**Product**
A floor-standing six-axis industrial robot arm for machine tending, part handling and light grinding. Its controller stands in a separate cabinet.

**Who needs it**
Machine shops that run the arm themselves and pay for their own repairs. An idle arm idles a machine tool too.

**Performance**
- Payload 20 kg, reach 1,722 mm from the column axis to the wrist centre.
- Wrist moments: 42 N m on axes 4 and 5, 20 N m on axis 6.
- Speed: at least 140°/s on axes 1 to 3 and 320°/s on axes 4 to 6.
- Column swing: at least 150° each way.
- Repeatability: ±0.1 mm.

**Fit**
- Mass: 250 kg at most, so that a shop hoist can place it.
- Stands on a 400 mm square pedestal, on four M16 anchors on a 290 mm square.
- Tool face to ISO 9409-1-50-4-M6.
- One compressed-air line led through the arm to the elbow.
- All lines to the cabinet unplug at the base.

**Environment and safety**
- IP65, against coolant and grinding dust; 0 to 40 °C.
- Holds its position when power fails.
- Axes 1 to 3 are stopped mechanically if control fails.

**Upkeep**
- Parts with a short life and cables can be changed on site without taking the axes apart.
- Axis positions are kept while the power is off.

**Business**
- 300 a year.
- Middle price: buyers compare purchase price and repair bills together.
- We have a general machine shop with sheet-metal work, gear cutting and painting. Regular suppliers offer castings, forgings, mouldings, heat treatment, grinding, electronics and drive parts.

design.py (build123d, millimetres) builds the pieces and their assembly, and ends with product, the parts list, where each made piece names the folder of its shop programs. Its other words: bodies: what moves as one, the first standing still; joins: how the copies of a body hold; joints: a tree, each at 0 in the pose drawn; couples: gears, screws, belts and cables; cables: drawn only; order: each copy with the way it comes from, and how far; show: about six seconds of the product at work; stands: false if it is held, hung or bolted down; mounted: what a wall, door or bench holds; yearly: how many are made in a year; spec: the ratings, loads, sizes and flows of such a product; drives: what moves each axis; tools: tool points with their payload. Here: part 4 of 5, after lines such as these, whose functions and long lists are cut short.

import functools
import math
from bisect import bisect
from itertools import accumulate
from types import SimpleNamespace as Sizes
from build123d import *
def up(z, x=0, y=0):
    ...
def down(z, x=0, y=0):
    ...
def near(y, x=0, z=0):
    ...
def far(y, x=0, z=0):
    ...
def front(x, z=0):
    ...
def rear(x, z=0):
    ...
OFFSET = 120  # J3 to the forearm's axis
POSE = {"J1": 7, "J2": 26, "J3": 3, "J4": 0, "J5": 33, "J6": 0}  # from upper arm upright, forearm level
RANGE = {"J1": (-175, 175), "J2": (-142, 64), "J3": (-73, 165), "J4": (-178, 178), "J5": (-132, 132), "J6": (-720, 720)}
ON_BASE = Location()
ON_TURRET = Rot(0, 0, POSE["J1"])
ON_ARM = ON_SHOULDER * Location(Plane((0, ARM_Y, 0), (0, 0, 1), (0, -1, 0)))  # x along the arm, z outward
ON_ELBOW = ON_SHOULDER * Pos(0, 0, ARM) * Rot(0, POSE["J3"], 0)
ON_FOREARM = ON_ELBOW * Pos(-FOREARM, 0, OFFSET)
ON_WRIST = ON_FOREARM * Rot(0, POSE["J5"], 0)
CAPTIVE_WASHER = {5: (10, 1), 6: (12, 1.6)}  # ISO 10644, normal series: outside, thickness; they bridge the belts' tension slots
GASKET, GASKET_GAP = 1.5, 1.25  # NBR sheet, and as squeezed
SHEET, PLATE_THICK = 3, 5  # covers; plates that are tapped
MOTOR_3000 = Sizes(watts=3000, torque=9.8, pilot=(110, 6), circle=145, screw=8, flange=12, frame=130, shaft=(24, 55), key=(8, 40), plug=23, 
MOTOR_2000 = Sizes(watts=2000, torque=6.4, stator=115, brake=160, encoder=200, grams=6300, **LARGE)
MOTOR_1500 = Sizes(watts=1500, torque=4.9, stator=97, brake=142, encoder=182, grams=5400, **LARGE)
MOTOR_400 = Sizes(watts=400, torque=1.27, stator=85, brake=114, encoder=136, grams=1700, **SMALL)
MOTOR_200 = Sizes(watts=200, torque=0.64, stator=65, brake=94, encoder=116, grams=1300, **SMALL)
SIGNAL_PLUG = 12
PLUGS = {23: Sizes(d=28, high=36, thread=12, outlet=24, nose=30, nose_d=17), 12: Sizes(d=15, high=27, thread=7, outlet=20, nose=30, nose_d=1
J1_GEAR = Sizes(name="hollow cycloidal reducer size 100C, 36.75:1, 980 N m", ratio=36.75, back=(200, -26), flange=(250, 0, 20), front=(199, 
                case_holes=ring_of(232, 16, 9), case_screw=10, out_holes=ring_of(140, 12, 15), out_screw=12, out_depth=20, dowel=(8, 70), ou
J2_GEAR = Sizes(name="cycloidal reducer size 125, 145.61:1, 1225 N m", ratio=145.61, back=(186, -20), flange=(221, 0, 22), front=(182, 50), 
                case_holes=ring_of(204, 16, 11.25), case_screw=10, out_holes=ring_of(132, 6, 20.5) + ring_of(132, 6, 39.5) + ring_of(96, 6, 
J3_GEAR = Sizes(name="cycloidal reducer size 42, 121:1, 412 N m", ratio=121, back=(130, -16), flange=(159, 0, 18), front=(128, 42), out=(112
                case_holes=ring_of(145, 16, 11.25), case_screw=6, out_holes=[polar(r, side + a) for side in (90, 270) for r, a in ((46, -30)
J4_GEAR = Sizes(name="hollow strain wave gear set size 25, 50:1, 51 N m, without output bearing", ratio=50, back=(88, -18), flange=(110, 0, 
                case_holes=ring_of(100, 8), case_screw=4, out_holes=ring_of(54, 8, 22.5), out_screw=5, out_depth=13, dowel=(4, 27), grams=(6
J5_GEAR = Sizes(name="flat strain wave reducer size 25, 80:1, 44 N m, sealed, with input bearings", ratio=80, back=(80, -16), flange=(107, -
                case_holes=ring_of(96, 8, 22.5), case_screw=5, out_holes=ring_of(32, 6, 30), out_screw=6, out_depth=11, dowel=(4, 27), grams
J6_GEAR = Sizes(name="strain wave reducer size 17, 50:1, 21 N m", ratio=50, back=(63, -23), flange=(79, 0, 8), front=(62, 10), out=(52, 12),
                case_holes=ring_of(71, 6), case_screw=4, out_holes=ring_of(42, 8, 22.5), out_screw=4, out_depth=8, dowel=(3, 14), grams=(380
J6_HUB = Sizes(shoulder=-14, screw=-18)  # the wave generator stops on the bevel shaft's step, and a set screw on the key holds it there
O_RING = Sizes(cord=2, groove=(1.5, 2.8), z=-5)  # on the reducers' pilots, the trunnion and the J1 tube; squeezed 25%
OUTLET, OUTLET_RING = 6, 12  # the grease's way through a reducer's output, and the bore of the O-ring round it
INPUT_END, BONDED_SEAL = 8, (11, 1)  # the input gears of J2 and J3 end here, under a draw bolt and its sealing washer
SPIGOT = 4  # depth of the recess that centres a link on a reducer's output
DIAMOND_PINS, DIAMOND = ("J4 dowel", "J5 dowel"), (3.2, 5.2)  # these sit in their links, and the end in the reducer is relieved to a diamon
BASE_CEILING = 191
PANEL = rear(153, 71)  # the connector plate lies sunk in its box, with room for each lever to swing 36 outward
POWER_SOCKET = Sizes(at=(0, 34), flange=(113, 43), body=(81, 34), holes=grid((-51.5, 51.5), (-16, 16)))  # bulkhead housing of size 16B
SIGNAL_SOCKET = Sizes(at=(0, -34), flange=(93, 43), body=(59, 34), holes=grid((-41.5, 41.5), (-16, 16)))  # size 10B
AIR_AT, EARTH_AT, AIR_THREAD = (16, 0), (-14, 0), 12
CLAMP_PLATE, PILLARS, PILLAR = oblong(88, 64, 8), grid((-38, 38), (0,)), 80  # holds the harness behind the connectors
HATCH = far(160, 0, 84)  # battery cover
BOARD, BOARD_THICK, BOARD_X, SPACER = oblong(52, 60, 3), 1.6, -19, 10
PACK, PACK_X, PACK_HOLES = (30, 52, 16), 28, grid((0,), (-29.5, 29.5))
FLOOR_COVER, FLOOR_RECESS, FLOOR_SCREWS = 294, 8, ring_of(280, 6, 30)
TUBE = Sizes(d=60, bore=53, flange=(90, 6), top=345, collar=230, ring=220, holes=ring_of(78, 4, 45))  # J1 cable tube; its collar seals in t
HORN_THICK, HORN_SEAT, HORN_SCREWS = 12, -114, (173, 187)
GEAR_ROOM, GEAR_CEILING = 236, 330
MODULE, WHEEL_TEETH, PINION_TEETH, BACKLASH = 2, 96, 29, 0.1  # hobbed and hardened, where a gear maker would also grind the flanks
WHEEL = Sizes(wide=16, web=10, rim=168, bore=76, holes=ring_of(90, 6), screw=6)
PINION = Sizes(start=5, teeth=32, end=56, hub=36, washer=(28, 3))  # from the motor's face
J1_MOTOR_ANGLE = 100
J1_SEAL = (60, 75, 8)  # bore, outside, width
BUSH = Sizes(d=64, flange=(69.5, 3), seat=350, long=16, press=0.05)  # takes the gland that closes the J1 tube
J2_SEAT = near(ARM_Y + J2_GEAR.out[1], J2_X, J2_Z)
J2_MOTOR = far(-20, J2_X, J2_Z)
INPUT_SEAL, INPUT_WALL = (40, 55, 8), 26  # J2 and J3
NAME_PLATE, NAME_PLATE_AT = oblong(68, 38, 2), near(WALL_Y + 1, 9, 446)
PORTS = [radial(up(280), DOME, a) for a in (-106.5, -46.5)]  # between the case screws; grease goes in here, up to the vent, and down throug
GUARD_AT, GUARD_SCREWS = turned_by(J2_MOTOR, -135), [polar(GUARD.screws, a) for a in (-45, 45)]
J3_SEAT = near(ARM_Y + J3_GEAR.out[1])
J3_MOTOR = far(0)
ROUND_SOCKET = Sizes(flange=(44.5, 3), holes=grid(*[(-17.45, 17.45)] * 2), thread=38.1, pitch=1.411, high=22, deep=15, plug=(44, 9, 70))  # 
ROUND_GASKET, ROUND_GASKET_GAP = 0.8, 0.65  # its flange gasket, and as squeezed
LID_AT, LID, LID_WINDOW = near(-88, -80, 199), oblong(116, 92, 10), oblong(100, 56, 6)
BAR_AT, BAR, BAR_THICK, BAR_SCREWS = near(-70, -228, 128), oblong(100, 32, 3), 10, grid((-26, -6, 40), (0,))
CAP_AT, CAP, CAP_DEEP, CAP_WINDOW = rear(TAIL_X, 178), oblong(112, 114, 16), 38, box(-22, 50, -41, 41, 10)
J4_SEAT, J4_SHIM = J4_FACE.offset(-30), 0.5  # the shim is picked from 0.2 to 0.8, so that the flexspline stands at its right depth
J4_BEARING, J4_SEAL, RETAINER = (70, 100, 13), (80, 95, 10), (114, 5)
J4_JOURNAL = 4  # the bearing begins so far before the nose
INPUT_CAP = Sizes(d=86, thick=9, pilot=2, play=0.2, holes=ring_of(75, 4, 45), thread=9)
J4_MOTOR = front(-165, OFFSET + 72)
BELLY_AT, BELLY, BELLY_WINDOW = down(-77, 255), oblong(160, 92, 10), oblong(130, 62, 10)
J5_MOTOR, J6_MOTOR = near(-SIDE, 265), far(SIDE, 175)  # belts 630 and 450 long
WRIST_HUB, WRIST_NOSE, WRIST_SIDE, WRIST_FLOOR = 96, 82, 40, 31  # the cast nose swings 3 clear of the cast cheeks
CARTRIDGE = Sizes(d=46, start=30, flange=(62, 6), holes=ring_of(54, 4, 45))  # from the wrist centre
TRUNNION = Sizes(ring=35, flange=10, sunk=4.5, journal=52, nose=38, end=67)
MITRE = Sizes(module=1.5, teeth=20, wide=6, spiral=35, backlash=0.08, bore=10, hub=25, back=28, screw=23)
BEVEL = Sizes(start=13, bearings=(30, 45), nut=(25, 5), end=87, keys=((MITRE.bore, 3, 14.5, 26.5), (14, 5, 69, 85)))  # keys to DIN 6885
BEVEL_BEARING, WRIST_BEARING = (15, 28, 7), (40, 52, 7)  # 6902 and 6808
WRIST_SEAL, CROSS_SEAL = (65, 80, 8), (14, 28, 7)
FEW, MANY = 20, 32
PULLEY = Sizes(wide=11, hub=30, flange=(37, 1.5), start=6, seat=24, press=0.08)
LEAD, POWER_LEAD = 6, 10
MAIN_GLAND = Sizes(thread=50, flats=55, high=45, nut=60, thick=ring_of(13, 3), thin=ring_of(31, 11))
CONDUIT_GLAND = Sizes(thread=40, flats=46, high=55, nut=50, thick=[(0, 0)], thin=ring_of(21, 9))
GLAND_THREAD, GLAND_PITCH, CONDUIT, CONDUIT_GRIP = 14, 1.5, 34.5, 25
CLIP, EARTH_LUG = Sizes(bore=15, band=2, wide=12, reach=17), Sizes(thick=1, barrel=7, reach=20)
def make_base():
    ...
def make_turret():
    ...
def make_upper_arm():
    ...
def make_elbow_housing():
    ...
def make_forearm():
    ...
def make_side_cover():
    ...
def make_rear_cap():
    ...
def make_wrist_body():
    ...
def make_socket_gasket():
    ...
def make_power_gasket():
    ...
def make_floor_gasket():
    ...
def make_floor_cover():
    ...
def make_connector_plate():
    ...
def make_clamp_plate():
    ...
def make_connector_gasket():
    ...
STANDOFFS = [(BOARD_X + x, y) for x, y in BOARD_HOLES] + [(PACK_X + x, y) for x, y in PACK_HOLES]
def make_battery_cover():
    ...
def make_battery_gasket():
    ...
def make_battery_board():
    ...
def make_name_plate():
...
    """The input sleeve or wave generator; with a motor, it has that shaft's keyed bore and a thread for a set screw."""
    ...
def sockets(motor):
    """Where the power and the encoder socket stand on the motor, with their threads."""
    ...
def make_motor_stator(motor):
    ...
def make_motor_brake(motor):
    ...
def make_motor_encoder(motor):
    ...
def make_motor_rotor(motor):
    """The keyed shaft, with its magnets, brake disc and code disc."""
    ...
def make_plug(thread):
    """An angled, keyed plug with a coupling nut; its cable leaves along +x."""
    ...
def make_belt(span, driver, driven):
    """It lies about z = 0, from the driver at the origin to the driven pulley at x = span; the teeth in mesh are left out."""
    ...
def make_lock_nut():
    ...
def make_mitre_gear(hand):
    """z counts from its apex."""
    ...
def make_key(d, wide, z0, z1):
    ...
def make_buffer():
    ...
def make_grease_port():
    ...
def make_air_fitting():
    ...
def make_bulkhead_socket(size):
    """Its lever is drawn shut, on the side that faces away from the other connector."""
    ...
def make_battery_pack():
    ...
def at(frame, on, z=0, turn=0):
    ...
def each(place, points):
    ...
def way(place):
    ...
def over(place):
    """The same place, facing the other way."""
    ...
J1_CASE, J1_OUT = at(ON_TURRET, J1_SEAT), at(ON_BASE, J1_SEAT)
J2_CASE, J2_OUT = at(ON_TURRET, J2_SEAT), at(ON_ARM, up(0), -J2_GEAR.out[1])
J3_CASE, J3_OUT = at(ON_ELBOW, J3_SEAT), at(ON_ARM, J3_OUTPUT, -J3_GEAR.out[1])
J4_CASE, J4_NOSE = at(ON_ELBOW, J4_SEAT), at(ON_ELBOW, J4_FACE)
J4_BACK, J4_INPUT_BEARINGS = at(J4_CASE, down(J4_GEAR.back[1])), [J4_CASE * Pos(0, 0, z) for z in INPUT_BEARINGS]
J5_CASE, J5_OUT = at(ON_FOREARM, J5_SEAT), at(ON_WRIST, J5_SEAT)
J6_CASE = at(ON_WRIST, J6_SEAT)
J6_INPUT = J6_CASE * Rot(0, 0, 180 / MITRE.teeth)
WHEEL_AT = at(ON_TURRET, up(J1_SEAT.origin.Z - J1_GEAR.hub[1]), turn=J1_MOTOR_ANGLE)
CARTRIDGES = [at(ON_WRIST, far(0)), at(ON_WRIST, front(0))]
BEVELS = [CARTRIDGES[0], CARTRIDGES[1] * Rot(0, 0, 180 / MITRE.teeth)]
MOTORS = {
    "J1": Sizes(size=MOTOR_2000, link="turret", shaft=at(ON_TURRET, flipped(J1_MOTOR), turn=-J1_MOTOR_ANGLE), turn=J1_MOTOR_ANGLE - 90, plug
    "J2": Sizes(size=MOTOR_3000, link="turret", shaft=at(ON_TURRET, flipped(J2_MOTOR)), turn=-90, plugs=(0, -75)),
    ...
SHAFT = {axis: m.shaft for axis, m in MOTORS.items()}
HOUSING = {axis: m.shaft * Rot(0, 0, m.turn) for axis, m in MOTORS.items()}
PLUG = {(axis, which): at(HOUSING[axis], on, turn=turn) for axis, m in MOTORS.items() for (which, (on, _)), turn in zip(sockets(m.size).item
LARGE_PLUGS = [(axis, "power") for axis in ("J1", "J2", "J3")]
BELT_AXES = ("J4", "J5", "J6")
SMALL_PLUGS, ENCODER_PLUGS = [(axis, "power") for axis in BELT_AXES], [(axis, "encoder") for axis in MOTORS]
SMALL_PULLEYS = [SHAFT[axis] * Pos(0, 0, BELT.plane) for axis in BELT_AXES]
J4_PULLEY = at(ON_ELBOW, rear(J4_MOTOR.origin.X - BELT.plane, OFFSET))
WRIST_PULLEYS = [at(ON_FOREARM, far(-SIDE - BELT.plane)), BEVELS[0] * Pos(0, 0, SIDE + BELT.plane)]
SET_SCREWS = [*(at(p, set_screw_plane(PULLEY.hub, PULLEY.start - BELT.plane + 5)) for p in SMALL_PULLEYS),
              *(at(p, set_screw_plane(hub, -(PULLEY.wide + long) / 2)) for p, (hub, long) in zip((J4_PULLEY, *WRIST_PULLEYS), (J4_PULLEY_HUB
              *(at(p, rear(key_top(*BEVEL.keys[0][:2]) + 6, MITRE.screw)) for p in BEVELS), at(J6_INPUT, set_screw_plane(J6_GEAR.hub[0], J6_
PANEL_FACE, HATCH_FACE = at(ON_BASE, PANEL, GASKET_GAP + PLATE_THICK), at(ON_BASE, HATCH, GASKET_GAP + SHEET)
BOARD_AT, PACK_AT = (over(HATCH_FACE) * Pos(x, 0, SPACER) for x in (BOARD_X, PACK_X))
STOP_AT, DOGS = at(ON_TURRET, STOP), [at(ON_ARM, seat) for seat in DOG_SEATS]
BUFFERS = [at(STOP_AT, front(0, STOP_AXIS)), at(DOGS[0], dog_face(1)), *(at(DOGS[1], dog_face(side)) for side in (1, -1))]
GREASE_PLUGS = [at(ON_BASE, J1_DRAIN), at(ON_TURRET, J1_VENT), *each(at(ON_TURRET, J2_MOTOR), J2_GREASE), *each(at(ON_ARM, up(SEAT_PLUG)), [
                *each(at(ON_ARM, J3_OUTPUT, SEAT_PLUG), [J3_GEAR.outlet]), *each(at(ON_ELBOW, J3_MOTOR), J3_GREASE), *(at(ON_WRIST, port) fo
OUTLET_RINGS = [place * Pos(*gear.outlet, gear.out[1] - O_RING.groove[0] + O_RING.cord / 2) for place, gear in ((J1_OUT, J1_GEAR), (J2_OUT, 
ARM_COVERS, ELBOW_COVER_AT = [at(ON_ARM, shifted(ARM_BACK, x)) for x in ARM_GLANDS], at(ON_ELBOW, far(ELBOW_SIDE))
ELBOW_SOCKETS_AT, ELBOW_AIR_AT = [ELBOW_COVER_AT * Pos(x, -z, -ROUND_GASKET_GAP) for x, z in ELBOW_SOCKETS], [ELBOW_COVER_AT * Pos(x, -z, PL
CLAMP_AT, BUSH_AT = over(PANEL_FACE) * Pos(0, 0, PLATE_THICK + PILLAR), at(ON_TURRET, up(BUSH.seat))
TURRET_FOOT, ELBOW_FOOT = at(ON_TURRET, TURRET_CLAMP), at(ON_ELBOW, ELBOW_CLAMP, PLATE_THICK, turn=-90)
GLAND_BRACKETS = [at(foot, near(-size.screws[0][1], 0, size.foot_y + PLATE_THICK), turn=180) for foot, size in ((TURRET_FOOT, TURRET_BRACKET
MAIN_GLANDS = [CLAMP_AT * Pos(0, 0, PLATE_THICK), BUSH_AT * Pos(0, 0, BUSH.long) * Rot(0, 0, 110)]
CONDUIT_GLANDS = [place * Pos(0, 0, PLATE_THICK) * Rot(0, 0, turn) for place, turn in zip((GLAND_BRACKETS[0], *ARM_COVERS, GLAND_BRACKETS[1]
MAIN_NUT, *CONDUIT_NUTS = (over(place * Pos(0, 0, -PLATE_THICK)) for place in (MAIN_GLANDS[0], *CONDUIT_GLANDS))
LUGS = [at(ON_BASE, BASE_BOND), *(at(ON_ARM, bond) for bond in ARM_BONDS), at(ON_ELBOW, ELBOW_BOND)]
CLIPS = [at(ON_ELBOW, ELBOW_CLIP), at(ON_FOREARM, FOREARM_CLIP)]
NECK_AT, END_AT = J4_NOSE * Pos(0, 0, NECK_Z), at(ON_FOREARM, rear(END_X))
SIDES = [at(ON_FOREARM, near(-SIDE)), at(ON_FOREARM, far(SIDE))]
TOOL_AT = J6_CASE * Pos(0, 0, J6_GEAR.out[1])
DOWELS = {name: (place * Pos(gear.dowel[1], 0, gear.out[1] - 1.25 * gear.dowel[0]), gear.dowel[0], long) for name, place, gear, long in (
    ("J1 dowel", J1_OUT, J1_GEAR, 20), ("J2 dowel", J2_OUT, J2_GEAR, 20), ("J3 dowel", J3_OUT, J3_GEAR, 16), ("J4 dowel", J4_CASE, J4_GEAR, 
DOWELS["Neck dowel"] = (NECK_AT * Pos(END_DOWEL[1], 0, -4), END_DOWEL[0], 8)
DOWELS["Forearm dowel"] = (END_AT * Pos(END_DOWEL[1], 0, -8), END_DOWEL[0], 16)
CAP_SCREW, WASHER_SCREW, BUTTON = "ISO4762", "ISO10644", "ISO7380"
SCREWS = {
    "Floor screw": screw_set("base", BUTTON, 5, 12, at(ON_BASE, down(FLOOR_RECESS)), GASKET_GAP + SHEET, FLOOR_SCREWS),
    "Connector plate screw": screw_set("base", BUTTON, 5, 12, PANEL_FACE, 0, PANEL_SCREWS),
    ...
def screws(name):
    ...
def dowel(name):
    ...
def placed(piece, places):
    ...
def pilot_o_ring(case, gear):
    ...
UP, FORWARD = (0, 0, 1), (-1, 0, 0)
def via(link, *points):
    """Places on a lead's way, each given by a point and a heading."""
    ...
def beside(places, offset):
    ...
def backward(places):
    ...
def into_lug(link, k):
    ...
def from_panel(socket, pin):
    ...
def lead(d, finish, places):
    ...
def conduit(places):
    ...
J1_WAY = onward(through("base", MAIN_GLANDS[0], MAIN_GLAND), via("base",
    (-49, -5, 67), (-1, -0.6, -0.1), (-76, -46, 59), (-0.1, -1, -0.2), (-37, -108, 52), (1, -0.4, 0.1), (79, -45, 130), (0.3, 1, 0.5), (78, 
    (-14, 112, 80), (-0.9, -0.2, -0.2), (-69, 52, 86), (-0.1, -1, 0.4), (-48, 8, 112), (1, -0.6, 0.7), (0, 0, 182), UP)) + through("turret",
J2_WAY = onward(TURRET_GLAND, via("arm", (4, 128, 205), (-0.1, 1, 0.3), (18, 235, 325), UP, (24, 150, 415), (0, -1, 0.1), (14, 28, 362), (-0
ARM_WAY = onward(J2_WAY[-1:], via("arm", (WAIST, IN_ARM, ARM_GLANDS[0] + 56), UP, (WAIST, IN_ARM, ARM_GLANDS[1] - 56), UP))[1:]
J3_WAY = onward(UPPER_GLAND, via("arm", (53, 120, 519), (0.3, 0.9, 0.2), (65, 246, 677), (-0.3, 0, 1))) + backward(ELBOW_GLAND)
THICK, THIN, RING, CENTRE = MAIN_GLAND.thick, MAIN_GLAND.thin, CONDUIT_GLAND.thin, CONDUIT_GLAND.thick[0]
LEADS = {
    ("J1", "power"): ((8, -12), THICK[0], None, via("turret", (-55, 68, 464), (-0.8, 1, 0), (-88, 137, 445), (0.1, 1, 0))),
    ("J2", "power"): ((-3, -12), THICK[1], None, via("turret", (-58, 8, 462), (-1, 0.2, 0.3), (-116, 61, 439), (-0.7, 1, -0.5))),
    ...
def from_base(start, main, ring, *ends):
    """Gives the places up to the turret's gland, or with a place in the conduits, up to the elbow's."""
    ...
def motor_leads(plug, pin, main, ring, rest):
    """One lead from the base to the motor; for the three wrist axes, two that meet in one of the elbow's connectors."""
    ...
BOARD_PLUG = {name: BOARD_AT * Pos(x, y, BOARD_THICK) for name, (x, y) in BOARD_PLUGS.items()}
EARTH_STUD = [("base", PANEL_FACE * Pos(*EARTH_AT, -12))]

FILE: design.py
CABLES = [
    *(one_lead for plug, run in LEADS.items() for one_lead in motor_leads(plug, *run)),
    conduit(J2_WAY), conduit(J3_WAY),
    lead(LEAD, "blue plastic", from_base([("base", over(PANEL_FACE * Pos(*AIR_AT, -14)))], THIN[10], RING[2], via("elbow", (-141, 166, 114), (-0.6, -0.9, -0.3)), [("elbow", over(ELBOW_AIR_AT[0] * Pos(0, 0, 16)))])),
    lead(LEAD, "blue plastic", [("elbow", over(ELBOW_AIR_AT[0] * Pos(0, 0, -14))), *via("elbow", (-161, 40, 102), (0.7, -0.7, 1), (-147, 40, 122), (0.7, 0.7, 1)), ("elbow", ELBOW_AIR_AT[1] * Pos(0, 0, -14))]),
    lead(4, "green plastic", from_panel(POWER_SOCKET, (-30, 4)) + via("base", (124, -21, 44), (-0.1, 1, 0.3)) + EARTH_STUD),
    lead(4, "green plastic", backward(EARTH_STUD) + via("base", (125, -10, 99), (-0.2, -0.3, 1), (94, -6, 146), (-1, 0.4, 0.8), (84, 0, 182), (-0.8, 0, 1)) + into_lug("base", 0)),
    lead(LEAD, "green plastic", backward(EARTH_STUD) + beside(J1_WAY, THIN[8]) + beside(J2_WAY + ARM_WAY[:1], RING[0]) + into_lug("arm", 2)),
    lead(LEAD, "green plastic", backward(into_lug("arm", 1)) + beside(ARM_WAY[1:] + J3_WAY, RING[0]) + via("elbow", (-117, 194, 103), (-0.9, -1, 0), (-97, 129, 36), (0.8, -0.9, -0.7), (-61, 88, -7), (0.6, -0.9, -1), (-52, 60, -32), (0.1, -1, -0.6)) + into_lug("elbow", 3)),
    *(lead(1.5, colour, [("base", PACK_AT * Pos(0, 12 + pin, PACK[2])), *via("base", (13, 120, 96 + pin), FORWARD), ("base", over(BOARD_PLUG["J1"] * Pos(0, pin)))]) for colour, pin in (("red plastic", 1.25), ("black plastic", -1.25))),
    lead(4, "grey plastic", [("base", BOARD_PLUG["J3"]), *via("base", (-83, 69, 73), (-0.8, -0.4, -1), (-62, -27, 24), (0.9, -0.4, -0.1), (64, 28, 24), (1, 0.7, 0.2)), *backward(from_panel(SIGNAL_SOCKET, (-16, -8)))]),
]

if __name__ == "__main__":
    assembly = Compound(children=[
        ON_BASE * make_base(),  # Base-1
        at(ON_BASE, down(FLOOR_RECESS)) * make_floor_gasket(),  # Floor gasket-1
        at(ON_BASE, down(FLOOR_RECESS), GASKET_GAP) * make_floor_cover(),  # Floor cover-1
        at(ON_BASE, PANEL) * make_connector_gasket(),  # Connector gasket-1
        at(ON_BASE, PANEL, GASKET_GAP) * make_connector_plate(),  # Connector plate-1
        PANEL_FACE * Pos(*POWER_SOCKET.at) * make_power_gasket(),  # Power gasket-1
        PANEL_FACE * Pos(*SIGNAL_SOCKET.at) * make_socket_gasket(),  # Socket gasket-1
        PANEL_FACE * Pos(*POWER_SOCKET.at, GASKET_GAP) * make_bulkhead_socket(POWER_SOCKET),  # Power connector-1
        PANEL_FACE * Pos(*SIGNAL_SOCKET.at, GASKET_GAP) * make_bulkhead_socket(SIGNAL_SOCKET),  # Signal connector-1
        *placed(make_air_fitting(), [PANEL_FACE * Pos(*AIR_AT), *ELBOW_AIR_AT]),  # Air fitting
        over(PANEL_FACE * Pos(*EARTH_AT, -PLATE_THICK)) * make_earth_nut(),  # Earth nut-1
        *placed(make_earth_lug(), LUGS),  # Earth lug
        *placed(make_pillar(), each(CLAMP_AT * Pos(0, 0, -PILLAR), PILLARS)),  # Pillar
        CLAMP_AT * make_clamp_plate(),  # Clamp plate-1
        *placed(make_gland(MAIN_GLAND), MAIN_GLANDS),  # Main gland
        MAIN_NUT * make_gland_nut(MAIN_GLAND),  # Main gland nut-1
        at(ON_BASE, HATCH) * make_battery_gasket(),  # Battery gasket-1
        at(ON_BASE, HATCH, GASKET_GAP) * make_battery_cover(),  # Battery cover-1
        *placed(make_standoff(), each(over(HATCH_FACE), STANDOFFS)),  # Standoff
        BOARD_AT * make_battery_board(),  # Battery board-1
        PACK_AT * make_battery_pack(),  # Battery pack-1
        at(ON_BASE, up(BASE_CEILING)) * make_j1_cable_tube(),  # J1 cable tube-1
        at(ON_BASE, up(TUBE.ring)) * make_o_ring(J1_GEAR.hollow),  # Tube O-ring-1
        at(ON_BASE, up(BASE_CEILING - TUBE.flange[1])) * make_j1_liner(),  # J1 liner-1
        at(ON_BASE, far(-HORN_THICK / 2)) * make_stop_horn(),  # Stop horn-1
        ON_TURRET * make_turret(),  # Turret-1
        at(ON_TURRET, down(GEAR_CEILING + 1), -J1_SEAL[2]) * make_lip_seal(*J1_SEAL),  # J1 seal-1
        BUSH_AT * make_gland_bush(),  # Gland bush-1
        WHEEL_AT * make_centre_gear(),  # Centre gear-1
        SHAFT["J1"] * make_j1_pinion(),  # J1 pinion-1
        SHAFT["J1"] * Pos(0, 0, PINION.end) * make_pinion_washer(),  # Pinion washer-1
        *placed(make_grease_port(), [at(ON_TURRET, port) for port in PORTS]),  # Grease port
        *placed(make_screw("DIN906", 10, 8), GREASE_PLUGS),  # Grease plug
        *placed(make_outlet_ring(), OUTLET_RINGS),  # Outlet O-ring
        at(ON_TURRET, NAME_PLATE_AT) * make_name_plate(),  # Name plate-1
        STOP_AT * make_stop_block(),  # Stop block-1
        *placed(make_buffer(), BUFFERS),  # Buffer
        GLAND_BRACKETS[0] * make_turret_bracket(),  # Turret bracket-1
        at(ON_TURRET, GUARD_AT) * make_motor_guard(),  # Motor guard-1
        *placed(make_lip_seal(*INPUT_SEAL), [SHAFT[axis] * Pos(0, 0, INPUT_WALL - INPUT_SEAL[2]) for axis in ("J2", "J3")]),  # Input seal
        *placed(make_bonded_seal(), [case * Pos(0, 0, INPUT_END) for case in (J2_CASE, J3_CASE)]),  # Bonded seal
        ON_ARM * make_upper_arm(),  # Upper arm-1
        *placed(make_stop_dog(), DOGS),  # Stop dog
        *placed(make_arm_cover(), ARM_COVERS),  # Arm cover
        *placed(make_gland(CONDUIT_GLAND), CONDUIT_GLANDS),  # Conduit gland
        *placed(make_gland_nut(CONDUIT_GLAND), CONDUIT_NUTS),  # Conduit gland nut
        ON_ELBOW * make_elbow_housing(),  # Elbow housing-1
        ELBOW_COVER_AT * make_elbow_cover(),  # Elbow cover-1
        GLAND_BRACKETS[1] * make_elbow_bracket(),  # Elbow bracket-1
        *placed(make_round_gasket(), ELBOW_SOCKETS_AT),  # Elbow socket gasket
        ELBOW_SOCKETS_AT[0] * make_round_socket(),  # Elbow power socket-1
        ELBOW_SOCKETS_AT[0] * make_round_plug(),  # Elbow power plug-1
        ELBOW_SOCKETS_AT[1] * make_round_socket(),  # Elbow socket-1
        ELBOW_SOCKETS_AT[1] * make_round_plug(),  # Elbow plug-1
        *placed(make_lead_clip(), CLIPS),  # Lead clip
        at(ON_ELBOW, LID_AT) * make_lid_gasket(),  # Lid gasket-1
        at(ON_ELBOW, LID_AT, GASKET_GAP) * make_elbow_lid(),  # Elbow lid-1
        at(ON_ELBOW, BAR_AT) * make_index_bar(),  # Index bar-1
        at(ON_ELBOW, CAP_AT) * make_rear_cap(),  # Rear cap-1
        SHAFT["J4"] * make_motor_bracket(),  # Motor bracket-1
        J4_CASE * Pos(0, 0, -J4_SHIM) * make_j4_shim(),  # J4 shim-1
        J4_BACK * make_j4_input_cap(),  # J4 input cap-1
        *placed(make_bearing_ring(WRIST_BEARING, outer=True), J4_INPUT_BEARINGS),  # J4 input bearing outer ring
        *placed(make_bearing_ring(WRIST_BEARING, outer=False), J4_INPUT_BEARINGS),  # J4 input bearing inner ring
        J4_NOSE * make_j4_retainer(),  # J4 retainer-1
        J4_NOSE * make_j4_housing(),  # J4 housing-1
        J4_NOSE * Pos(0, 0, J4_JOURNAL) * make_bearing_ring(J4_BEARING, outer=True),  # J4 bearing outer ring-1
        J4_NOSE * Pos(0, 0, J4_JOURNAL) * make_bearing_ring(J4_BEARING, outer=False),  # J4 bearing inner ring-1
        over(J4_NOSE * Pos(0, 0, J4_JOURNAL + J4_BEARING[2] + J4_SEAL[2])) * make_lip_seal(*J4_SEAL[:2], J4_SEAL[2] - 2),  # J4 seal-1
        J4_NOSE * make_j4_shaft(),  # J4 shaft-1
        NECK_AT * Pos(0, 0, -SPIGOT) * make_j4_cable_tube(),  # J4 cable tube-1
        NECK_AT * make_neck(),  # Neck-1
        END_AT * make_end_plate(),  # End plate-1
        ON_FOREARM * make_forearm(),  # Forearm-1
        *placed(make_side_cover(), SIDES),  # Side cover
        at(ON_FOREARM, BELLY_AT) * make_forearm_hatch(),  # Forearm hatch-1
        *placed(make_motor_plate(), [SHAFT["J5"], SHAFT["J6"]]),  # Motor plate
        *placed(make_small_pulley(), SMALL_PULLEYS),  # Small pulley
        *placed(make_pulley_flange(), [p * Pos(0, 0, PULLEY.wide / 2) for p in SMALL_PULLEYS]),  # Pulley flange
        J4_PULLEY * make_j4_pulley(),  # J4 pulley-1
        *placed(make_wrist_pulley(), WRIST_PULLEYS),  # Wrist pulley
        *placed(make_screw("ISO4026", 4, 6), SET_SCREWS),  # Set screw
        SMALL_PULLEYS[0] * Rot(0, 0, 180) * make_belt(J4_MOTOR.origin.Z - OFFSET, FEW, MANY),  # J4 belt-1
        SMALL_PULLEYS[1] * Rot(0, 0, 180) * make_belt(J5_MOTOR.origin.X, FEW, FEW),  # J5 belt-1
        SMALL_PULLEYS[2] * Rot(0, 0, 180) * make_belt(J6_MOTOR.origin.X, FEW, FEW),  # J6 belt-1
        SIDES[1] * make_bearing_cap(),  # Bearing cap-1
        at(ON_FOREARM, far(TRUNNION.journal)) * make_bearing_ring(WRIST_BEARING, outer=True),  # Wrist bearing outer ring-1
        at(ON_FOREARM, far(TRUNNION.journal)) * make_bearing_ring(WRIST_BEARING, outer=False),  # Wrist bearing inner ring-1
        at(ON_FOREARM, near(TRUNNION.journal)) * make_lip_seal(*WRIST_SEAL),  # Wrist seal-1
        ON_WRIST * make_wrist_body(),  # Wrist body-1
        CARTRIDGES[0] * make_trunnion(),  # Trunnion-1
        CARTRIDGES[0] * Pos(0, 0, TRUNNION.ring) * make_o_ring(CARTRIDGE.d),  # Trunnion O-ring-1
        at(ON_WRIST, near(TRUNNION.end)) * make_lip_seal(*CROSS_SEAL),  # Cross seal-1
        CARTRIDGES[1] * make_cartridge(),  # Cartridge-1
        *placed(make_bevel_shim(), [p * Pos(0, 0, WRIST_SIDE) for p in CARTRIDGES]),  # Bevel shim
        *placed(make_bevel_shaft(), BEVELS),  # Bevel shaft
        BEVELS[0] * make_mitre_gear(1),  # Driving mitre gear-1
        BEVELS[1] * make_mitre_gear(-1),  # Driven mitre gear-1
        *placed(make_bearing_ring(BEVEL_BEARING, outer=True), [p * Pos(0, 0, z) for p in BEVELS for z in BEVEL.bearings]),  # Bevel bearing outer ring
        *placed(make_bearing_ring(BEVEL_BEARING, outer=False), [p * Pos(0, 0, z) for p in BEVELS for z in BEVEL.bearings]),  # Bevel bearing inner ring
        *placed(make_bearing_spacer(), [p * Pos(0, 0, BEVEL.bearings[0] + BEVEL_BEARING[2]) for p in BEVELS]),  # Bearing spacer
        *placed(make_lock_nut(), [p * Pos(0, 0, BEVEL.bearings[1] + BEVEL_BEARING[2]) for p in BEVELS]),  # Lock nut
        *placed(make_key(*BEVEL.keys[0]), BEVELS),  # Gear key
        *placed(make_key(*BEVEL.keys[1]), BEVELS),  # Key
        TOOL_AT * make_tool_flange(),  # Tool flange-1
        J1_CASE * make_reducer_case(J1_GEAR),  # J1 reducer case-1
        J1_OUT * make_reducer_output(J1_GEAR),  # J1 reducer output-1
        J1_CASE * Rot(0, 0, -J1_MOTOR_ANGLE) * make_reducer_input(J1_GEAR),  # J1 reducer input-1
        pilot_o_ring(J1_CASE, J1_GEAR),  # J1 O-ring-1
        HOUSING["J1"] * make_motor_stator(MOTOR_2000),  # J1 motor stator-1
        HOUSING["J1"] * make_motor_brake(MOTOR_2000),  # J1 brake-1
        HOUSING["J1"] * make_motor_encoder(MOTOR_2000),  # J1 encoder-1
        SHAFT["J1"] * make_motor_rotor(MOTOR_2000),  # J1 motor rotor-1
        J2_CASE * make_reducer_case(J2_GEAR),  # J2 reducer case-1
        J2_OUT * make_reducer_output(J2_GEAR),  # J2 reducer output-1
        J2_CASE * make_input_gear(J2_GEAR, MOTOR_3000, J2_SEAT.origin.Y - J2_MOTOR.origin.Y),  # J2 reducer input-1
        pilot_o_ring(J2_CASE, J2_GEAR),  # J2 O-ring-1
        HOUSING["J2"] * make_motor_stator(MOTOR_3000),  # J2 motor stator-1
        HOUSING["J2"] * make_motor_brake(MOTOR_3000),  # J2 brake-1
        HOUSING["J2"] * make_motor_encoder(MOTOR_3000),  # J2 encoder-1
        SHAFT["J2"] * make_motor_rotor(MOTOR_3000),  # J2 motor rotor-1
        J3_CASE * make_reducer_case(J3_GEAR),  # J3 reducer case-1
        J3_OUT * make_reducer_output(J3_GEAR),  # J3 reducer output-1
        J3_CASE * make_input_gear(J3_GEAR, MOTOR_1500, J3_SEAT.origin.Y - J3_MOTOR.origin.Y),  # J3 reducer input-1
        pilot_o_ring(J3_CASE, J3_GEAR),  # J3 O-ring-1
        HOUSING["J3"] * make_motor_stator(MOTOR_1500),  # J3 motor stator-1
        HOUSING["J3"] * make_motor_brake(MOTOR_1500),  # J3 brake-1
        HOUSING["J3"] * make_motor_encoder(MOTOR_1500),  # J3 encoder-1
        SHAFT["J3"] * make_motor_rotor(MOTOR_1500),  # J3 motor rotor-1
        J4_CASE * make_reducer_case(J4_GEAR),  # J4 reducer case-1
        J4_CASE * make_reducer_output(J4_GEAR),  # J4 reducer output-1
        J4_CASE * make_reducer_input(J4_GEAR),  # J4 reducer input-1
        HOUSING["J4"] * make_motor_stator(MOTOR_400),  # J4 motor stator-1
        HOUSING["J4"] * make_motor_brake(MOTOR_400),  # J4 brake-1
        HOUSING["J4"] * make_motor_encoder(MOTOR_400),  # J4 encoder-1
        SHAFT["J4"] * make_motor_rotor(MOTOR_400),  # J4 motor rotor-1
        J5_CASE * make_reducer_case(J5_GEAR),  # J5 reducer case-1
        J5_OUT * make_reducer_output(J5_GEAR),  # J5 reducer output-1
        J5_CASE * make_reducer_input(J5_GEAR),  # J5 reducer input-1
        pilot_o_ring(J5_CASE, J5_GEAR),  # J5 O-ring-1
        HOUSING["J5"] * make_motor_stator(MOTOR_400),  # J5 motor stator-1
        HOUSING["J5"] * make_motor_brake(MOTOR_400),  # J5 brake-1
        HOUSING["J5"] * make_motor_encoder(MOTOR_400),  # J5 encoder-1
        SHAFT["J5"] * make_motor_rotor(MOTOR_400),  # J5 motor rotor-1
        J6_CASE * make_reducer_case(J6_GEAR),  # J6 reducer case-1
        J6_CASE * make_reducer_output(J6_GEAR),  # J6 reducer output-1
        J6_INPUT * make_reducer_input(J6_GEAR, MOTOR_200),  # J6 reducer input-1
        pilot_o_ring(J6_CASE, J6_GEAR),  # J6 O-ring-1
        HOUSING["J6"] * make_motor_stator(MOTOR_200),  # J6 motor stator-1
        HOUSING["J6"] * make_motor_brake(MOTOR_200),  # J6 brake-1
        HOUSING["J6"] * make_motor_encoder(MOTOR_200),  # J6 encoder-1
        SHAFT["J6"] * make_motor_rotor(MOTOR_200),  # J6 motor rotor-1
        *placed(make_plug(MOTOR_3000.plug), [PLUG[plug] for plug in LARGE_PLUGS]),  # Large plug
        *placed(make_plug(MOTOR_400.plug), [PLUG[plug] for plug in SMALL_PLUGS]),  # Small plug
        *placed(make_plug(SIGNAL_PLUG), [PLUG[plug] for plug in ENCODER_PLUGS]),  # Encoder plug
        dowel("J1 dowel"),  # J1 dowel-1
        dowel("J2 dowel"),  # J2 dowel-1
        dowel("J3 dowel"),  # J3 dowel-1
        dowel("J4 dowel"),  # J4 dowel-1
        dowel("J5 dowel"),  # J5 dowel-1
        dowel("J6 dowel"),  # J6 dowel-1
        dowel("Neck dowel"),  # Neck dowel-1
        dowel("Forearm dowel"),  # Forearm dowel-1
        *screws("Floor screw"),  # Floor screw
        *screws("Connector plate screw"),  # Connector plate screw
        *screws("Connector screw"),  # Connector screw
        *screws("Earth screw"),  # Earth screw
        *screws("Pillar screw"),  # Pillar screw
        *screws("Base bond screw"),  # Base bond screw
        *screws("Battery cover screw"),  # Battery cover screw
        *screws("Board screw"),  # Board screw
        *screws("J1 output screw"),  # J1 output screw
        *screws("J1 tube screw"),  # J1 tube screw
        *screws("Horn screw"),  # Horn screw
        *screws("J1 case screw"),  # J1 case screw
        *screws("Centre gear screw"),  # Centre gear screw
        *screws("Pinion screw"),  # Pinion screw
        *screws("J1 motor screw"),  # J1 motor screw
        *screws("J2 case screw"),  # J2 case screw
        *screws("J2 motor screw"),  # J2 motor screw
        *screws("J2 draw bolt"),  # J2 draw bolt
        *screws("Guard screw"),  # Guard screw
        *screws("Stop block screw"),  # Stop block screw
        *screws("Name plate screw"),  # Name plate screw
        *screws("Lug screw"),  # Lug screw
        *screws("Turret bracket screw"),  # Turret bracket screw
        *screws("J2 output screw"),  # J2 output screw
        *screws("J3 output screw"),  # J3 output screw
        *screws("Dog screw"),  # Dog screw
        *screws("Arm cover screw"),  # Arm cover screw
        *screws("Arm bond screw"),  # Arm bond screw
        *screws("Arm pad screw"),  # Arm pad screw
        *screws("Zero mark screw"),  # Zero mark screw
        *screws("J3 case screw"),  # J3 case screw
        *screws("J3 motor screw"),  # J3 motor screw
        *screws("J3 draw bolt"),  # J3 draw bolt
        *screws("Elbow bond screw"),  # Elbow bond screw
        *screws("Elbow clip screw"),  # Elbow clip screw
        *screws("J4 case screw"),  # J4 case screw
        *screws("J4 input cap screw"),  # J4 input cap screw
        *screws("J4 retainer screw"),  # J4 retainer screw
        *screws("J4 housing screw"),  # J4 housing screw
        *screws("Bracket screw"),  # Bracket screw
        *screws("J4 motor screw"),  # J4 motor screw
        *screws("Elbow cover screw"),  # Elbow cover screw
        *screws("Elbow socket screw"),  # Elbow socket screw
        *screws("Elbow bracket screw"),  # Elbow bracket screw
        *screws("Lid screw"),  # Lid screw
        *screws("Index bar screw"),  # Index bar screw
        *screws("Elbow pad screw"),  # Elbow pad screw
        *screws("Rear cap screw"),  # Rear cap screw
        *screws("J4 output screw"),  # J4 output screw
        *screws("Neck screw"),  # Neck screw
        *screws("End plate screw"),  # End plate screw
        *screws("Forearm screw"),  # Forearm screw
        *screws("Forearm clip screw"),  # Forearm clip screw
        *screws("J5 case screw"),  # J5 case screw
        *screws("Bearing cap screw"),  # Bearing cap screw
        *screws("J5 motor screw"),  # J5 motor screw

        *screws("J6 motor screw"),  # J6 motor screw
        *screws("J5 plate screw"),  # J5 plate screw
        *screws("J6 plate screw"),  # J6 plate screw
        *screws("Near cover screw"),  # Near cover screw
        *screws("Far cover screw"),  # Far cover screw
        *screws("Hatch screw"),  # Hatch screw
        *screws("J5 output screw"),  # J5 output screw
        *screws("Trunnion screw"),  # Trunnion screw
        *screws("Cartridge screw"),  # Cartridge screw
        *screws("J6 case screw"),  # J6 case screw
        *screws("Flange screw"),  # Flange screw
    ])


# ---------------------------------------------------------------- the product
WHITE, BLACK = "#f2f0e6 paint", "black paint"
IRON, ALU, STEEL, GEAR_STEEL = "ductile iron", "aluminium 6061-T6", "steel C45", "case-hardening steel 16MnCr5"
CAST_ALU = "aluminium A356"  # elbow, forearm and wrist are solution-treated and aged to T6 before they are machined
SHEET_STEEL, SHEET_ALU, PULLEY_ALU = "mild steel S235", "aluminium 5052-H32", "aluminium 7075-T6"
NBR = ("rubber NBR", "black rubber")
MADE = {
    "Base": (IRON, BLACK), "Floor cover": (SHEET_STEEL, BLACK), "Floor gasket": NBR, "Connector plate": (SHEET_STEEL, BLACK), "Connector gasket": NBR,
    "Power gasket": NBR, "Socket gasket": NBR, "Battery cover": (SHEET_STEEL, BLACK), "Battery gasket": NBR, "Battery board": ("FR4", "green plastic"),
    "Clamp plate": (SHEET_STEEL, "zinc steel"), "J1 cable tube": (STEEL, "blackened steel"), "J1 liner": ("acetal (POM)", "white plastic"), "Stop horn": ("wear steel 450 HB", BLACK),
    "Turret": (IRON, WHITE), "Gland bush": (STEEL, "blackened steel"), "Centre gear": (GEAR_STEEL, "steel"), "J1 pinion": (GEAR_STEEL, "steel"), "Pinion washer": (STEEL, "blackened steel"),
    "Name plate": (SHEET_ALU, "aluminium"), "Stop block": (STEEL, "blackened steel"), "Turret bracket": (SHEET_STEEL, WHITE), "Motor guard": (SHEET_STEEL, BLACK),
    "Upper arm": (IRON, WHITE), "Stop dog": (STEEL, WHITE), "Arm cover": (SHEET_STEEL, WHITE),
    "Elbow housing": (CAST_ALU, WHITE), "Elbow cover": (SHEET_STEEL, WHITE), "Elbow bracket": (SHEET_STEEL, WHITE), "Elbow lid": (SHEET_ALU, BLACK), "Lid gasket": NBR,
    "Index bar": (STEEL, "blackened steel"), "Rear cap": (CAST_ALU, WHITE), "Motor bracket": (SHEET_STEEL, "zinc steel"),
    "J4 shim": ("stainless steel 304", "stainless steel"), "J4 retainer": (STEEL, "blackened steel"), "J4 housing": (ALU, WHITE), "J4 shaft": ("alloy steel 42CrMo4", WHITE), "J4 cable tube": ("acetal (POM)", "white plastic"),
    "Neck": (ALU, WHITE), "End plate": (ALU, WHITE), "Forearm": (CAST_ALU, WHITE), "Side cover": (CAST_ALU, WHITE), "Forearm hatch": (SHEET_ALU, WHITE), "Motor plate": (SHEET_STEEL, "zinc steel"),
    "Small pulley": (PULLEY_ALU, "aluminium"), "Pulley flange": (PULLEY_ALU, "aluminium"), "J4 pulley": (PULLEY_ALU, "aluminium"), "Wrist pulley": (PULLEY_ALU, "aluminium"),
    "Bearing cap": (ALU, "aluminium"), "Wrist body": (CAST_ALU, WHITE), "Trunnion": (STEEL, "blackened steel"), "Cartridge": (STEEL, "blackened steel"), "Bevel shim": ("stainless steel 304", "stainless steel"),
    "Bevel shaft": (STEEL, "steel"), "Bearing spacer": (STEEL, "steel"), "Tool flange": (STEEL, "blackened steel"), "J4 input cap": (ALU, "aluminium"),
}
PAINTED_OVER = [f"{name} screw" for name in ("J2 case", "J3 case", "J6 case", "J2 output", "J3 output", "Dog", "Arm cover", "Elbow cover", "Rear cap", "J4 housing", "Neck", "Forearm", "Near cover", "Far cover", "Hatch")]
GEARS = {"J1": J1_GEAR, "J2": J2_GEAR, "J3": J3_GEAR, "J4": J4_GEAR, "J5": J5_GEAR, "J6": J6_GEAR}
RATIO = {"J1": J1_GEAR.ratio * WHEEL_TEETH / PINION_TEETH, "J2": J2_GEAR.ratio, "J3": J3_GEAR.ratio, "J4": J4_GEAR.ratio * MANY / FEW, "J5": J5_GEAR.ratio, "J6": J6_GEAR.ratio}
SPEED = {"J1": 170, "J2": 165, "J3": 170, "J4": 360, "J5": 360, "J6": 600}
REDUCER_TORQUE = {"J1": (980, 2450), "J2": (1225, 3060), "J3": (412, 1030), "J4": (51, 127), "J5": (44, 96), "J6": (21, 44)}  # rated, peak; N m
EFFICIENCY = {"J1": 0.8, "J2": 0.85, "J3": 0.85, "J4": 0.7, "J5": 0.7, "J6": 0.68}


def bought(name, finish, material, grams=None, threads=None):
    return {"bought": name, "finish": finish, "material": material, **({"grams": round(grams)} if grams else {}), **({"threads": threads} if threads else {})}


def drive_pieces(axis):
    gear, motor, centre = GEARS[axis], MOTORS[axis].size, [(0, 0)]
    servo = f"{axis} AC servo motor {motor.watts} W 200 V, {motor.torque} N m, IP65, with shaft seal, 24 V brake and 23-bit absolute encoder"
    socket = {which: threads(on.offset(PLUGS[d].thread), centre, d, PLUGS[d].thread, 1, male=True) for which, (on, d) in sockets(motor).items()}
    return {
        f"{axis} reducer case": bought(gear.name, WHITE if axis in ("J2", "J3", "J6") else "blackened steel", "steel", gear.grams[0], axis == "J4" and threads(down(gear.back[1]), INPUT_CAP.holes, 4, INPUT_CAP.thread)),
        f"{axis} reducer output": bought(gear.name, WHITE if axis in ("J2", "J3") else "steel", "steel", gear.grams[1], threads(up(gear.out[1]), gear.out_holes, gear.out_screw, gear.out_depth)),
        f"{axis} reducer input": bought(gear.name, "steel", "steel", gear.grams[2], axis == "J1" and threads(down(gear.hub[1]), WHEEL.holes, WHEEL.screw, 12)),
        f"{axis} motor stator": bought(servo, BLACK, "steel", 0.55 * motor.grams),
        f"{axis} motor rotor": bought(servo, "steel", "steel", 0.22 * motor.grams, motor.plug > SIGNAL_PLUG and threads(up(motor.shaft[1]), centre, 6, 16)),
        f"{axis} brake": bought(servo, BLACK, "steel", 0.19 * motor.grams, socket["power"]),
        f"{axis} encoder": bought(servo, "black plastic", "aluminium", 0.04 * motor.grams, socket["encoder"]),
    }


def gland_pieces(name, size, what, grams):
    thread, centre = f"M{size.thread}x{GLAND_PITCH}", [(0, 0)]
    return {name: bought(f"{what}, {thread}, IP66", "black plastic", "PA6", grams, threads(up(0), centre, size.thread, GLAND_THREAD, GLAND_PITCH, male=True)),
            f"{name} nut": bought(f"gland lock nut {thread}", "nickel", "brass", grams / 2, threads(down(0), centre, size.thread, 6, GLAND_PITCH))}


def washer_screw_piece(d, long):
    return bought(f"socket cap screw M{d}x{long} with captive washer 300 HV, ISO 10644", "blackened steel", "steel", threads=threads(up(0), [(0, 0)], d, long - CAPTIVE_WASHER[d][1], male=True))


def plug_piece(d, name, grams):
    return bought(name, "black plastic", "zinc", grams, threads(down(0), [(0, 0)], d, PLUGS[d].thread, 1))


def round_connector(name, insert):
    size, mouth, centre = ROUND_SOCKET, up(ROUND_SOCKET.high), [(0, 0)]
    return {f"{name} socket": bought(f"sealed box receptacle MIL-DTL-5015 {insert}", BLACK, "aluminium", 70, threads(mouth, centre, size.thread, 16, size.pitch, male=True)),
            f"{name} plug": bought(f"sealed straight plug MIL-DTL-5015 {insert}, with cable clamp", BLACK, "aluminium", 150, threads(mouth, centre, size.thread, size.high - size.plug[1], size.pitch))}


PIECES = {
    **{name: {"folder": name.lower().replace(" ", "_"), "material": material, "finish": finish} for name, (material, finish) in MADE.items()},
    **{name: piece for axis in GEARS for name, piece in drive_pieces(axis).items()},
    **{name: {"bought": "{} M{}x{}".format(*s.size), "finish": WHITE if name in PAINTED_OVER else "blackened steel"} for name, s in SCREWS.items()},
    **{name: washer_screw_piece(*s.size[1:]) for name, s in SCREWS.items() if s.size[0] == WASHER_SCREW},
    **{name: bought(f"diamond locating pin {d} x {long}, hardened, shank p6", "steel", "steel", 1) if name in DIAMOND_PINS else {"bought": f"ISO2338 {d}x{long}"} for name, (_, d, long) in DOWELS.items()},
    **{f"{name} O-ring": {"bought": f"ORING {bore - 2 * O_RING.groove[0]:g}x{O_RING.cord}"}
       for name, bore in (("Tube", J1_GEAR.hollow), ("Trunnion", CARTRIDGE.d), *((axis, pilot_ring(gear)[0]) for axis, gear in GEARS.items() if axis != "J4"))},
    "Outlet O-ring": {"bought": f"ORING {OUTLET_RING}x{O_RING.cord}"},
    **{f"{axis} belt": bought(f"toothed belt HTD {long}-5M-9", "black rubber", "rubber CR", long / 28) for axis, long in zip(BELT_AXES, (275, 630, 450))},
    **{f"{role} mitre gear": bought(f"spiral mitre gear, module 1.5, 20 teeth, {hand} hand, hardened and ground, keyed bore 10", "steel", "steel", 48, threads(set_screw_plane(MITRE.hub, MITRE.screw), [(0, 0)], 4, 7))
       for role, hand in (("Driving", "right"), ("Driven", "left"))},
    **{f"J4 bearing {ring} ring": bought("crossed roller bearing RB7013, 70 x 100 x 13", "steel", "steel", 175) for ring in ("inner", "outer")},
    **{f"{name} bearing {ring} ring": bought("sealed ball bearing 6808-2RS, 40 x 52 x 7", "steel", "steel", 17) for name in ("J4 input", "Wrist") for ring in ("inner", "outer")},
    **{f"Bevel bearing {ring} ring": bought("sealed ball bearing 6902-2RS, 15 x 28 x 7", "steel", "steel", 8) for ring in ("inner", "outer")},
    "J1 seal": bought("shaft seal DIN 3760 60 x 75 x 8", "black rubber", "rubber NBR", 20),
    "Input seal": bought("shaft seal DIN 3760 40 x 55 x 8", "black rubber", "rubber FKM", 14),
    "J4 seal": bought("shaft seal DIN 3760 80 x 95 x 8", "black rubber", "rubber NBR", 26),
    "Wrist seal": bought("shaft seal DIN 3760 65 x 80 x 8", "black rubber", "rubber NBR", 21),
    "Cross seal": bought("shaft seal DIN 3760 14 x 28 x 7", "black rubber", "rubber FKM", 5),
    "Bonded seal": bought("bonded sealing washer for M6", "zinc steel", "steel"),
    "Power connector": bought("modular bulkhead connector size 16B with locking lever, 9 poles 40 A, 24 poles 10 A and earth, 400 V", BLACK, "aluminium", 290),
    "Signal connector": bought("modular bulkhead connector size 10B with locking lever, 42 poles, 50 V 2 A", BLACK, "aluminium", 170),
    "Large plug": plug_piece(23, "angled keyed plug M23, 6 poles, 30 A, 60 A peak", 110),
    "Small plug": plug_piece(12, "moulded angled plug M12, M-coded, 6 poles, 630 V 8 A", 18),
    "Encoder plug": plug_piece(12, "moulded angled plug M12, A-coded, 8 poles, shielded", 18),
    **round_connector("Elbow power", "24-7, 16 poles, 500 V 13 A"),  # nine phases, six brake wires and the earth
    **round_connector("Elbow", "24-28, 24 poles, 13 A"),  # the encoders; neither plug enters the other's socket
    "Elbow socket gasket": bought(f"flange gasket for MIL-DTL-5015 shell 24, {ROUND_GASKET} thick", "black rubber", "rubber CR", 1),
    **gland_pieces("Main gland", MAIN_GLAND, "cable gland with slit insert for 3 x 10 and 11 x 6 mm", 90),
    **gland_pieces("Conduit gland", CONDUIT_GLAND, "fitting for corrugated conduit NW 29, with cable gland and slit insert for 1 x 10 and 9 x 6 mm", 70),
    "Pillar": bought(f"hexagon spacer M6 x {PILLAR}, male and female", "zinc steel", "steel", 52, threads(up(0), [(0, 0)], 6, PLATE_THICK, male=True) + threads(up(PILLAR), [(0, 0)], 6, 12)),
    "Lead clip": bought(f"cushioned P-clip DIN 3016, {CLIP.bore} x {CLIP.wide}", "zinc steel", "steel", 9),
    "Earth lug": bought("toothed ring lug M5 for 4 mm2", "nickel", "copper", 2),
    "Earth nut": {"bought": "ISO4032 M5"},  # it clamps the earth wire's ring lug and a toothed washer, which are left out
    "Air fitting": bought("push-in through union for 6 mm hose, M12x1 body", "nickel", "brass", 22, threads(up(0), [(0, 0)], AIR_THREAD, 14, 1, male=True)),
    "Grease port": bought("grease nipple M10x1 with square base", "#6b6440 paint", "steel", 45, threads(up(0), [(0, 0)], 10, 9, 1, male=True)),
    "Grease plug": bought("screw plug DIN 906 M10x1", "zinc steel", "steel", 4, threads(up(0), [(0, 0)], 10, 8, 1, male=True)),
    "Buffer": bought("urethane buffer 32 x 24 with M8 stud", "#6b6440 plastic", "rubber", 38, threads(up(0), [(0, 0)], 8, 11, male=True)),
    "Battery pack": bought("encoder battery pack, 2 x ER14505 primary cells, 3.6 V, fused", "blue plastic", "ABS", 45),
    "Lock nut": bought("lock nut KM2, M15x1", "steel", "steel", 8, threads(down(0), [(0, 0)], BEVEL_BEARING[0], BEVEL.nut[1], 1)),
    "Key": bought("parallel key DIN 6885 A 5 x 5 x 16", "steel", "steel", 3),
    "Gear key": bought("parallel key DIN 6885 A 3 x 3 x 12", "steel", "steel", 1),
    "Standoff": bought(f"blind self-clinching standoff M3 x {SPACER}", "zinc steel", "steel", 1, threads(up(SPACER), [(0, 0)], 3, 6)),
    "Set screw": {"bought": "ISO4026 M4x6"},
}
PIECES["Bevel shaft"]["threads"] = BEVEL_THREAD
PIECES["J6 reducer input"]["threads"] = threads(set_screw_plane(J6_GEAR.hub[0], J6_HUB.screw), [(0, 0)], 4, 7)
PIECES["Gland bush"]["threads"] = threads(up(BUSH.long), [(0, 0)], MAIN_GLAND.thread, BUSH.long + BUSH.flange[1], GLAND_PITCH)


def one(*names):
    """Copies by name; a name without a number is the first copy."""
    return [name if name[-1].isdigit() else f"{name}-1" for name in names]


def several(name, count=None):
    return [f"{name}-{k + 1}" for k in range(count or len(SCREWS[name].places))]


def plugs(axis):
    return [f"{name}-{k + 1}" for name, group in (("Large plug", LARGE_PLUGS), ("Small plug", SMALL_PLUGS), ("Encoder plug", ENCODER_PLUGS)) for k, plug in enumerate(group) if plug[0] == axis]


def motor_case(axis):
    return one(f"{axis} motor stator", f"{axis} brake", f"{axis} encoder")


def pulley_set(k):
    return one(f"Small pulley-{k}", f"Pulley flange-{k}", f"Set screw-{k}")


MITRE_GEARS = one("Driving mitre gear", "Driven mitre gear")


def bevel_set(k):
    return one(f"Bevel shaft-{k}", MITRE_GEARS[k - 1], f"Gear key-{k}", f"Set screw-{k + 6}", f"Bearing spacer-{k}", f"Lock nut-{k}", f"Key-{k}", f"Bevel bearing inner ring-{2 * k - 1}", f"Bevel bearing inner ring-{2 * k}")


def numbered(name, *numbers):
    return [f"{name}-{k}" for k in numbers]


def conduit_glands(*numbers):
    return numbered("Conduit gland", *numbers) + numbered("Conduit gland nut", *numbers)


BODIES = {
    "base": one("Base", "J1 reducer output", "J1 dowel", "J1 cable tube", "Tube O-ring", "J1 liner", "Stop horn", "Grease plug-1", "Outlet O-ring-1"),
    "turret": one("Turret", "J1 reducer case", "J1 O-ring", "J1 seal", "Gland bush", "Main gland-2", "J2 reducer case", "J2 O-ring", "Input seal-1", "Name plate", "Stop block", "Buffer-1", "Turret bracket", "Motor guard")
    + several("Grease port", 2) + numbered("Grease plug", 2, 3) + conduit_glands(1),
    "arm": one("Upper arm", "J2 reducer output", "J3 reducer output", "J2 dowel", "J3 dowel") + several("Stop dog", 2) + numbered("Buffer", 2, 3, 4) + several("Arm cover", 2) + conduit_glands(2, 3)
    + numbered("Grease plug", 4, 5) + numbered("Outlet O-ring", 2, 3) + numbered("Earth lug", 2, 3),
    "elbow": one("Elbow housing", "J3 reducer case", "J3 O-ring", "Input seal-2", "Grease plug-6", "Earth lug-4", "Lead clip-1", "Elbow cover", "Elbow bracket", "Air fitting-2", "Air fitting-3",
                 "Lid gasket", "Elbow lid", "Index bar", "Rear cap", "Motor bracket", "J4 belt", "J4 shim", "J4 reducer case", "J4 retainer", "J4 housing", "J4 bearing outer ring", "J4 seal",
                 "J4 input cap", "J4 input bearing outer ring-2", "Elbow power socket", "Elbow socket", "Elbow power plug", "Elbow plug") + several("Elbow socket gasket", 2) + conduit_glands(4),
    "forearm": one("Forearm", "J4 reducer output", "J4 input bearing outer ring-1", "J4 dowel", "J4 shaft", "J4 bearing inner ring", "J4 cable tube", "Neck", "Neck dowel", "End plate", "Forearm dowel", "Side cover-1", "Side cover-2", "Forearm hatch",
                   "Lead clip-2", "Motor plate-1", "Motor plate-2", "J5 belt", "J6 belt", "J5 reducer case", "J5 O-ring", "Bearing cap", "Wrist bearing outer ring", "Wrist seal"),
    "wrist": one("Wrist body", "J5 reducer output", "J5 dowel", "Wrist bearing inner ring", "Trunnion", "Trunnion O-ring", "Cross seal", "Cartridge", "J6 reducer case", "J6 O-ring")
    + several("Bevel shim", 2) + several("Bevel bearing outer ring", 4) + numbered("Grease plug", 7, 8),
    "flange": one("Tool flange", "J6 reducer output", "J6 dowel"),
    "J1 input": one("J1 reducer input", "Centre gear"),
    "J1 rotor": one("J1 motor rotor", "J1 pinion", "Pinion washer"),
    "J2 rotor": one("J2 motor rotor", "J2 reducer input", "Bonded seal-1"),
    "J3 rotor": one("J3 motor rotor", "J3 reducer input", "Bonded seal-2"),
    "J4 input": one("J4 reducer input", "J4 pulley", "Set screw-4") + several("J4 input bearing inner ring", 2),
    "J4 rotor": one("J4 motor rotor") + pulley_set(1),
    "J5 input": one("J5 reducer input", "Wrist pulley-1", "Set screw-5"),
    "J5 rotor": one("J5 motor rotor") + pulley_set(2),
    "J6 input": one("J6 reducer input", "Set screw-9") + bevel_set(2),
    "J6 cross shaft": bevel_set(1) + one("Wrist pulley-2", "Set screw-6"),
    "J6 rotor": one("J6 motor rotor") + pulley_set(3),
}
for axis, mounted in MOTORS.items():
    BODIES[mounted.link] += motor_case(axis) + plugs(axis)
for name, fastening in SCREWS.items():
    BODIES[fastening.link] += several(name)


def hinge(name, on, moves, place):
    span = {"range": [end - POSE[name] for end in RANGE[name]]} if name in RANGE else {}
    return {"name": name, "type": "hinge", "on": on, "moves": moves, "at": list(place.position), "axis": list(way(place)), **span}


def unit(axis, follower, ratio):
    return {"follows": follower, "drive": axis, "ratio": ratio, "between": one(f"{axis} reducer input", f"{axis} reducer output"), "unit": True}


def drive(axis):
    torque, (rated, peak) = MOTORS[axis].size.torque * RATIO[axis] * EFFICIENCY[axis], REDUCER_TORQUE[axis]
    return {"joint": axis, "by": one(f"{axis} motor stator", f"{axis} motor rotor"), "rated": round(min(torque, rated)), "peak": round(min(3 * torque, peak)), "speed": SPEED[axis], "brake": True, **({"with": "J5"} if axis == "J6" else {})}


# Steps of assembly: each piece comes along the z of the place named
def put(copies, place=ON_BASE, travel=120):
    return {"put": copies, "from": list(way(place)), "travel": travel}


def fit(name, place=ON_BASE, travel=120):
    return put([name] if name[0] == "@" else one(name), place, travel)


def along(name, *moves, **words):
    """Several straight moves, from the piece's place outward."""
    return {"put": [name], "path": [list(way(place) * travel) for place, travel in moves], **words}


def tighten(name, travel=60):
    return put(several(name), SCREWS[name].places[0], max(travel, SCREWS[name].size[2] + 25))


def group(name, *steps):
    return {"group": name, "steps": list(steps)}


def reducer_unit(axis):
    """The input gears of J2 and J3 come loose with their reducers, and go in on their motors; the wave generators of J4 and J6 go in on their bearings."""
    return {"put": one(f"{axis} reducer case", f"{axis} reducer output", *[f"{axis} reducer input"] * (axis in ("J1", "J5")))}


def stretched(name):
    return {"put": one(name), "in_place": "opened"}


def sealed_reducer(axis, place, *more):
    return group(f"{axis} reducer", reducer_unit(axis), stretched(f"{axis} O-ring"), fit(f"{axis} dowel", place, 30), *more)


def grease_plugs(*numbers):
    return [fit(f"Grease plug-{k}", GREASE_PLUGS[k - 1], 30) for k in numbers]


def buffer(k):
    return fit(f"Buffer-{k}", BUFFERS[k - 1], 40)


def conduit_gland(k):
    return [fit(f"Conduit gland-{k}", CONDUIT_GLANDS[k - 1], 40), fit(f"Conduit gland nut-{k}", CONDUIT_NUTS[k - 1], 14)]


def plugged(axis):
    return [put([copy], PLUG[axis, which], 16) for copy, which in zip(plugs(axis), ("power", "encoder"))]


def motor_unit(axis):
    return motor_case(axis) + one(f"{axis} motor rotor")


def pulley_on(k):
    place = SMALL_PULLEYS[k - 1]
    return [fit(f"Small pulley-{k}", place, 40), fit(f"Pulley flange-{k}", place, 20), fit(f"Set screw-{k}", SET_SCREWS[k - 1], 14)]


def bearing(name, k=1):
    return [f"{name} inner ring-{k}", f"{name} outer ring-{k}"]


def geared_motor(axis, case, k):
    return [group(f"{axis} motor", {"put": motor_unit(axis)}, fit(f"{axis} reducer input", case), fit(f"Bonded seal-{k}", case, 20), tighten(f"{axis} draw bolt")),
            fit(f"@{axis} motor", over(case), 260), tighten(f"{axis} motor screw", 260)]


def bevel_unit(k, sleeve, *seals, last=()):
    place, side = BEVELS[k - 1], at(BEVELS[k - 1], rear(0))
    return group(f"bevel unit {k}", {"put": one(sleeve)}, put(bearing("Bevel bearing", 2 * k - 1), over(place), 20), fit(f"Bearing spacer-{k}", place, 40),
                 put(bearing("Bevel bearing", 2 * k), place, 30), fit(f"Bevel shaft-{k}", over(place), 80), fit(f"Lock nut-{k}", place, 50), *seals, fit(f"Key-{k}", side, 30),
                 fit(f"Gear key-{k}", side, 30), fit(MITRE_GEARS[k - 1], over(place), 30), fit(f"Set screw-{k + 6}", side, 30), fit(f"Bevel shim-{k}", over(place), 50), *last)


def wrist_motor(axis, plate, k):
    return [group(f"{axis} motor", {"put": motor_unit(axis)}, fit(plate, SHAFT[axis], 50), tighten(f"{axis} motor screw", 140), *pulley_on(k), *plugged(axis)), fit(f"@{axis} motor", SHAFT[axis], 180), tighten(f"{axis} plate screw")]


# O-rings are stretched over their shafts ("opened"). Belts are closed loops, hooked over the motor's pulley and slid on to the plain one
# The glands, their plates and the plugs really come on the harness, which is not among the steps
# Set in liquid gasket, which is not drawn: the flanges of the J1 to J3 motors, the arm covers, elbow cover, rear cap, side covers and hatch, the J4 input cap and housing, neck and end plate,
# the bearing cap and the J5 reducer's output face
# Base and turret are joined and closed below on a trestle, before they are stood on the floor.
BELOW = over(ON_BASE)
ORDER = [
    {"put": one("Base")}, fit("Earth lug-1", LUGS[0], 220), tighten("Base bond screw", 220), *grease_plugs(1),
    sealed_reducer("J1", J1_CASE, fit("Outlet O-ring-1", J1_CASE, 20), fit("Centre gear", WHEEL_AT, 40), tighten("Centre gear screw")),
    group("turret", {"put": one("Turret")}, fit("Gland bush", BELOW, 160), fit("J1 seal", BELOW, 140), fit("@J1 reducer", BELOW, 140), tighten("J1 case screw")),
    fit("@turret"), tighten("J1 output screw", 250), group("J1 tube", {"put": one("J1 cable tube")}, fit("J1 liner", BELOW, 180), stretched("Tube O-ring")),
    fit("@J1 tube", BELOW, 380), tighten("J1 tube screw", 220), fit("Floor gasket", BELOW), fit("Floor cover", BELOW), tighten("Floor screw"),
    fit("Stop horn", at(ON_BASE, front(0))), tighten("Horn screw"), *(fit(f"Grease port-{k + 1}", at(ON_TURRET, port), 40) for k, port in enumerate(PORTS)), *grease_plugs(2, 3),
    along("Main gland-2", (ON_TURRET, 20), (TURRET_FOOT, 150)), group("turret bracket", {"put": one("Turret bracket")}, *conduit_gland(1)), fit("@turret bracket", TURRET_FOOT, 200), tighten("Turret bracket screw", 200),
    group("J1 motor", {"put": motor_unit("J1")}, fit("J1 pinion", SHAFT["J1"], 70), fit("Pinion washer", SHAFT["J1"], 20), tighten("Pinion screw"), *plugged("J1")),
    fit("Input seal-1", J2_CASE), sealed_reducer("J2", J2_CASE, fit("Outlet O-ring-2", J2_OUT, 20)), fit("@J2 reducer", J2_CASE, 160), tighten("J2 case screw"),
    *geared_motor("J2", J2_CASE, 1), *plugged("J2"), fit("Motor guard", over(J2_CASE), 260), tighten("Guard screw", 260), fit("@J1 motor", ON_TURRET, 400), tighten("J1 motor screw", 250),
    fit("Name plate", J2_CASE), tighten("Name plate screw"), tighten("Lug screw"), fit("Stop block", J2_CASE), tighten("Stop block screw"), buffer(1),
    *(group(f"arm cover {k}", {"put": [f"Arm cover-{k}"]}, *conduit_gland(k + 1)) for k in (1, 2)),
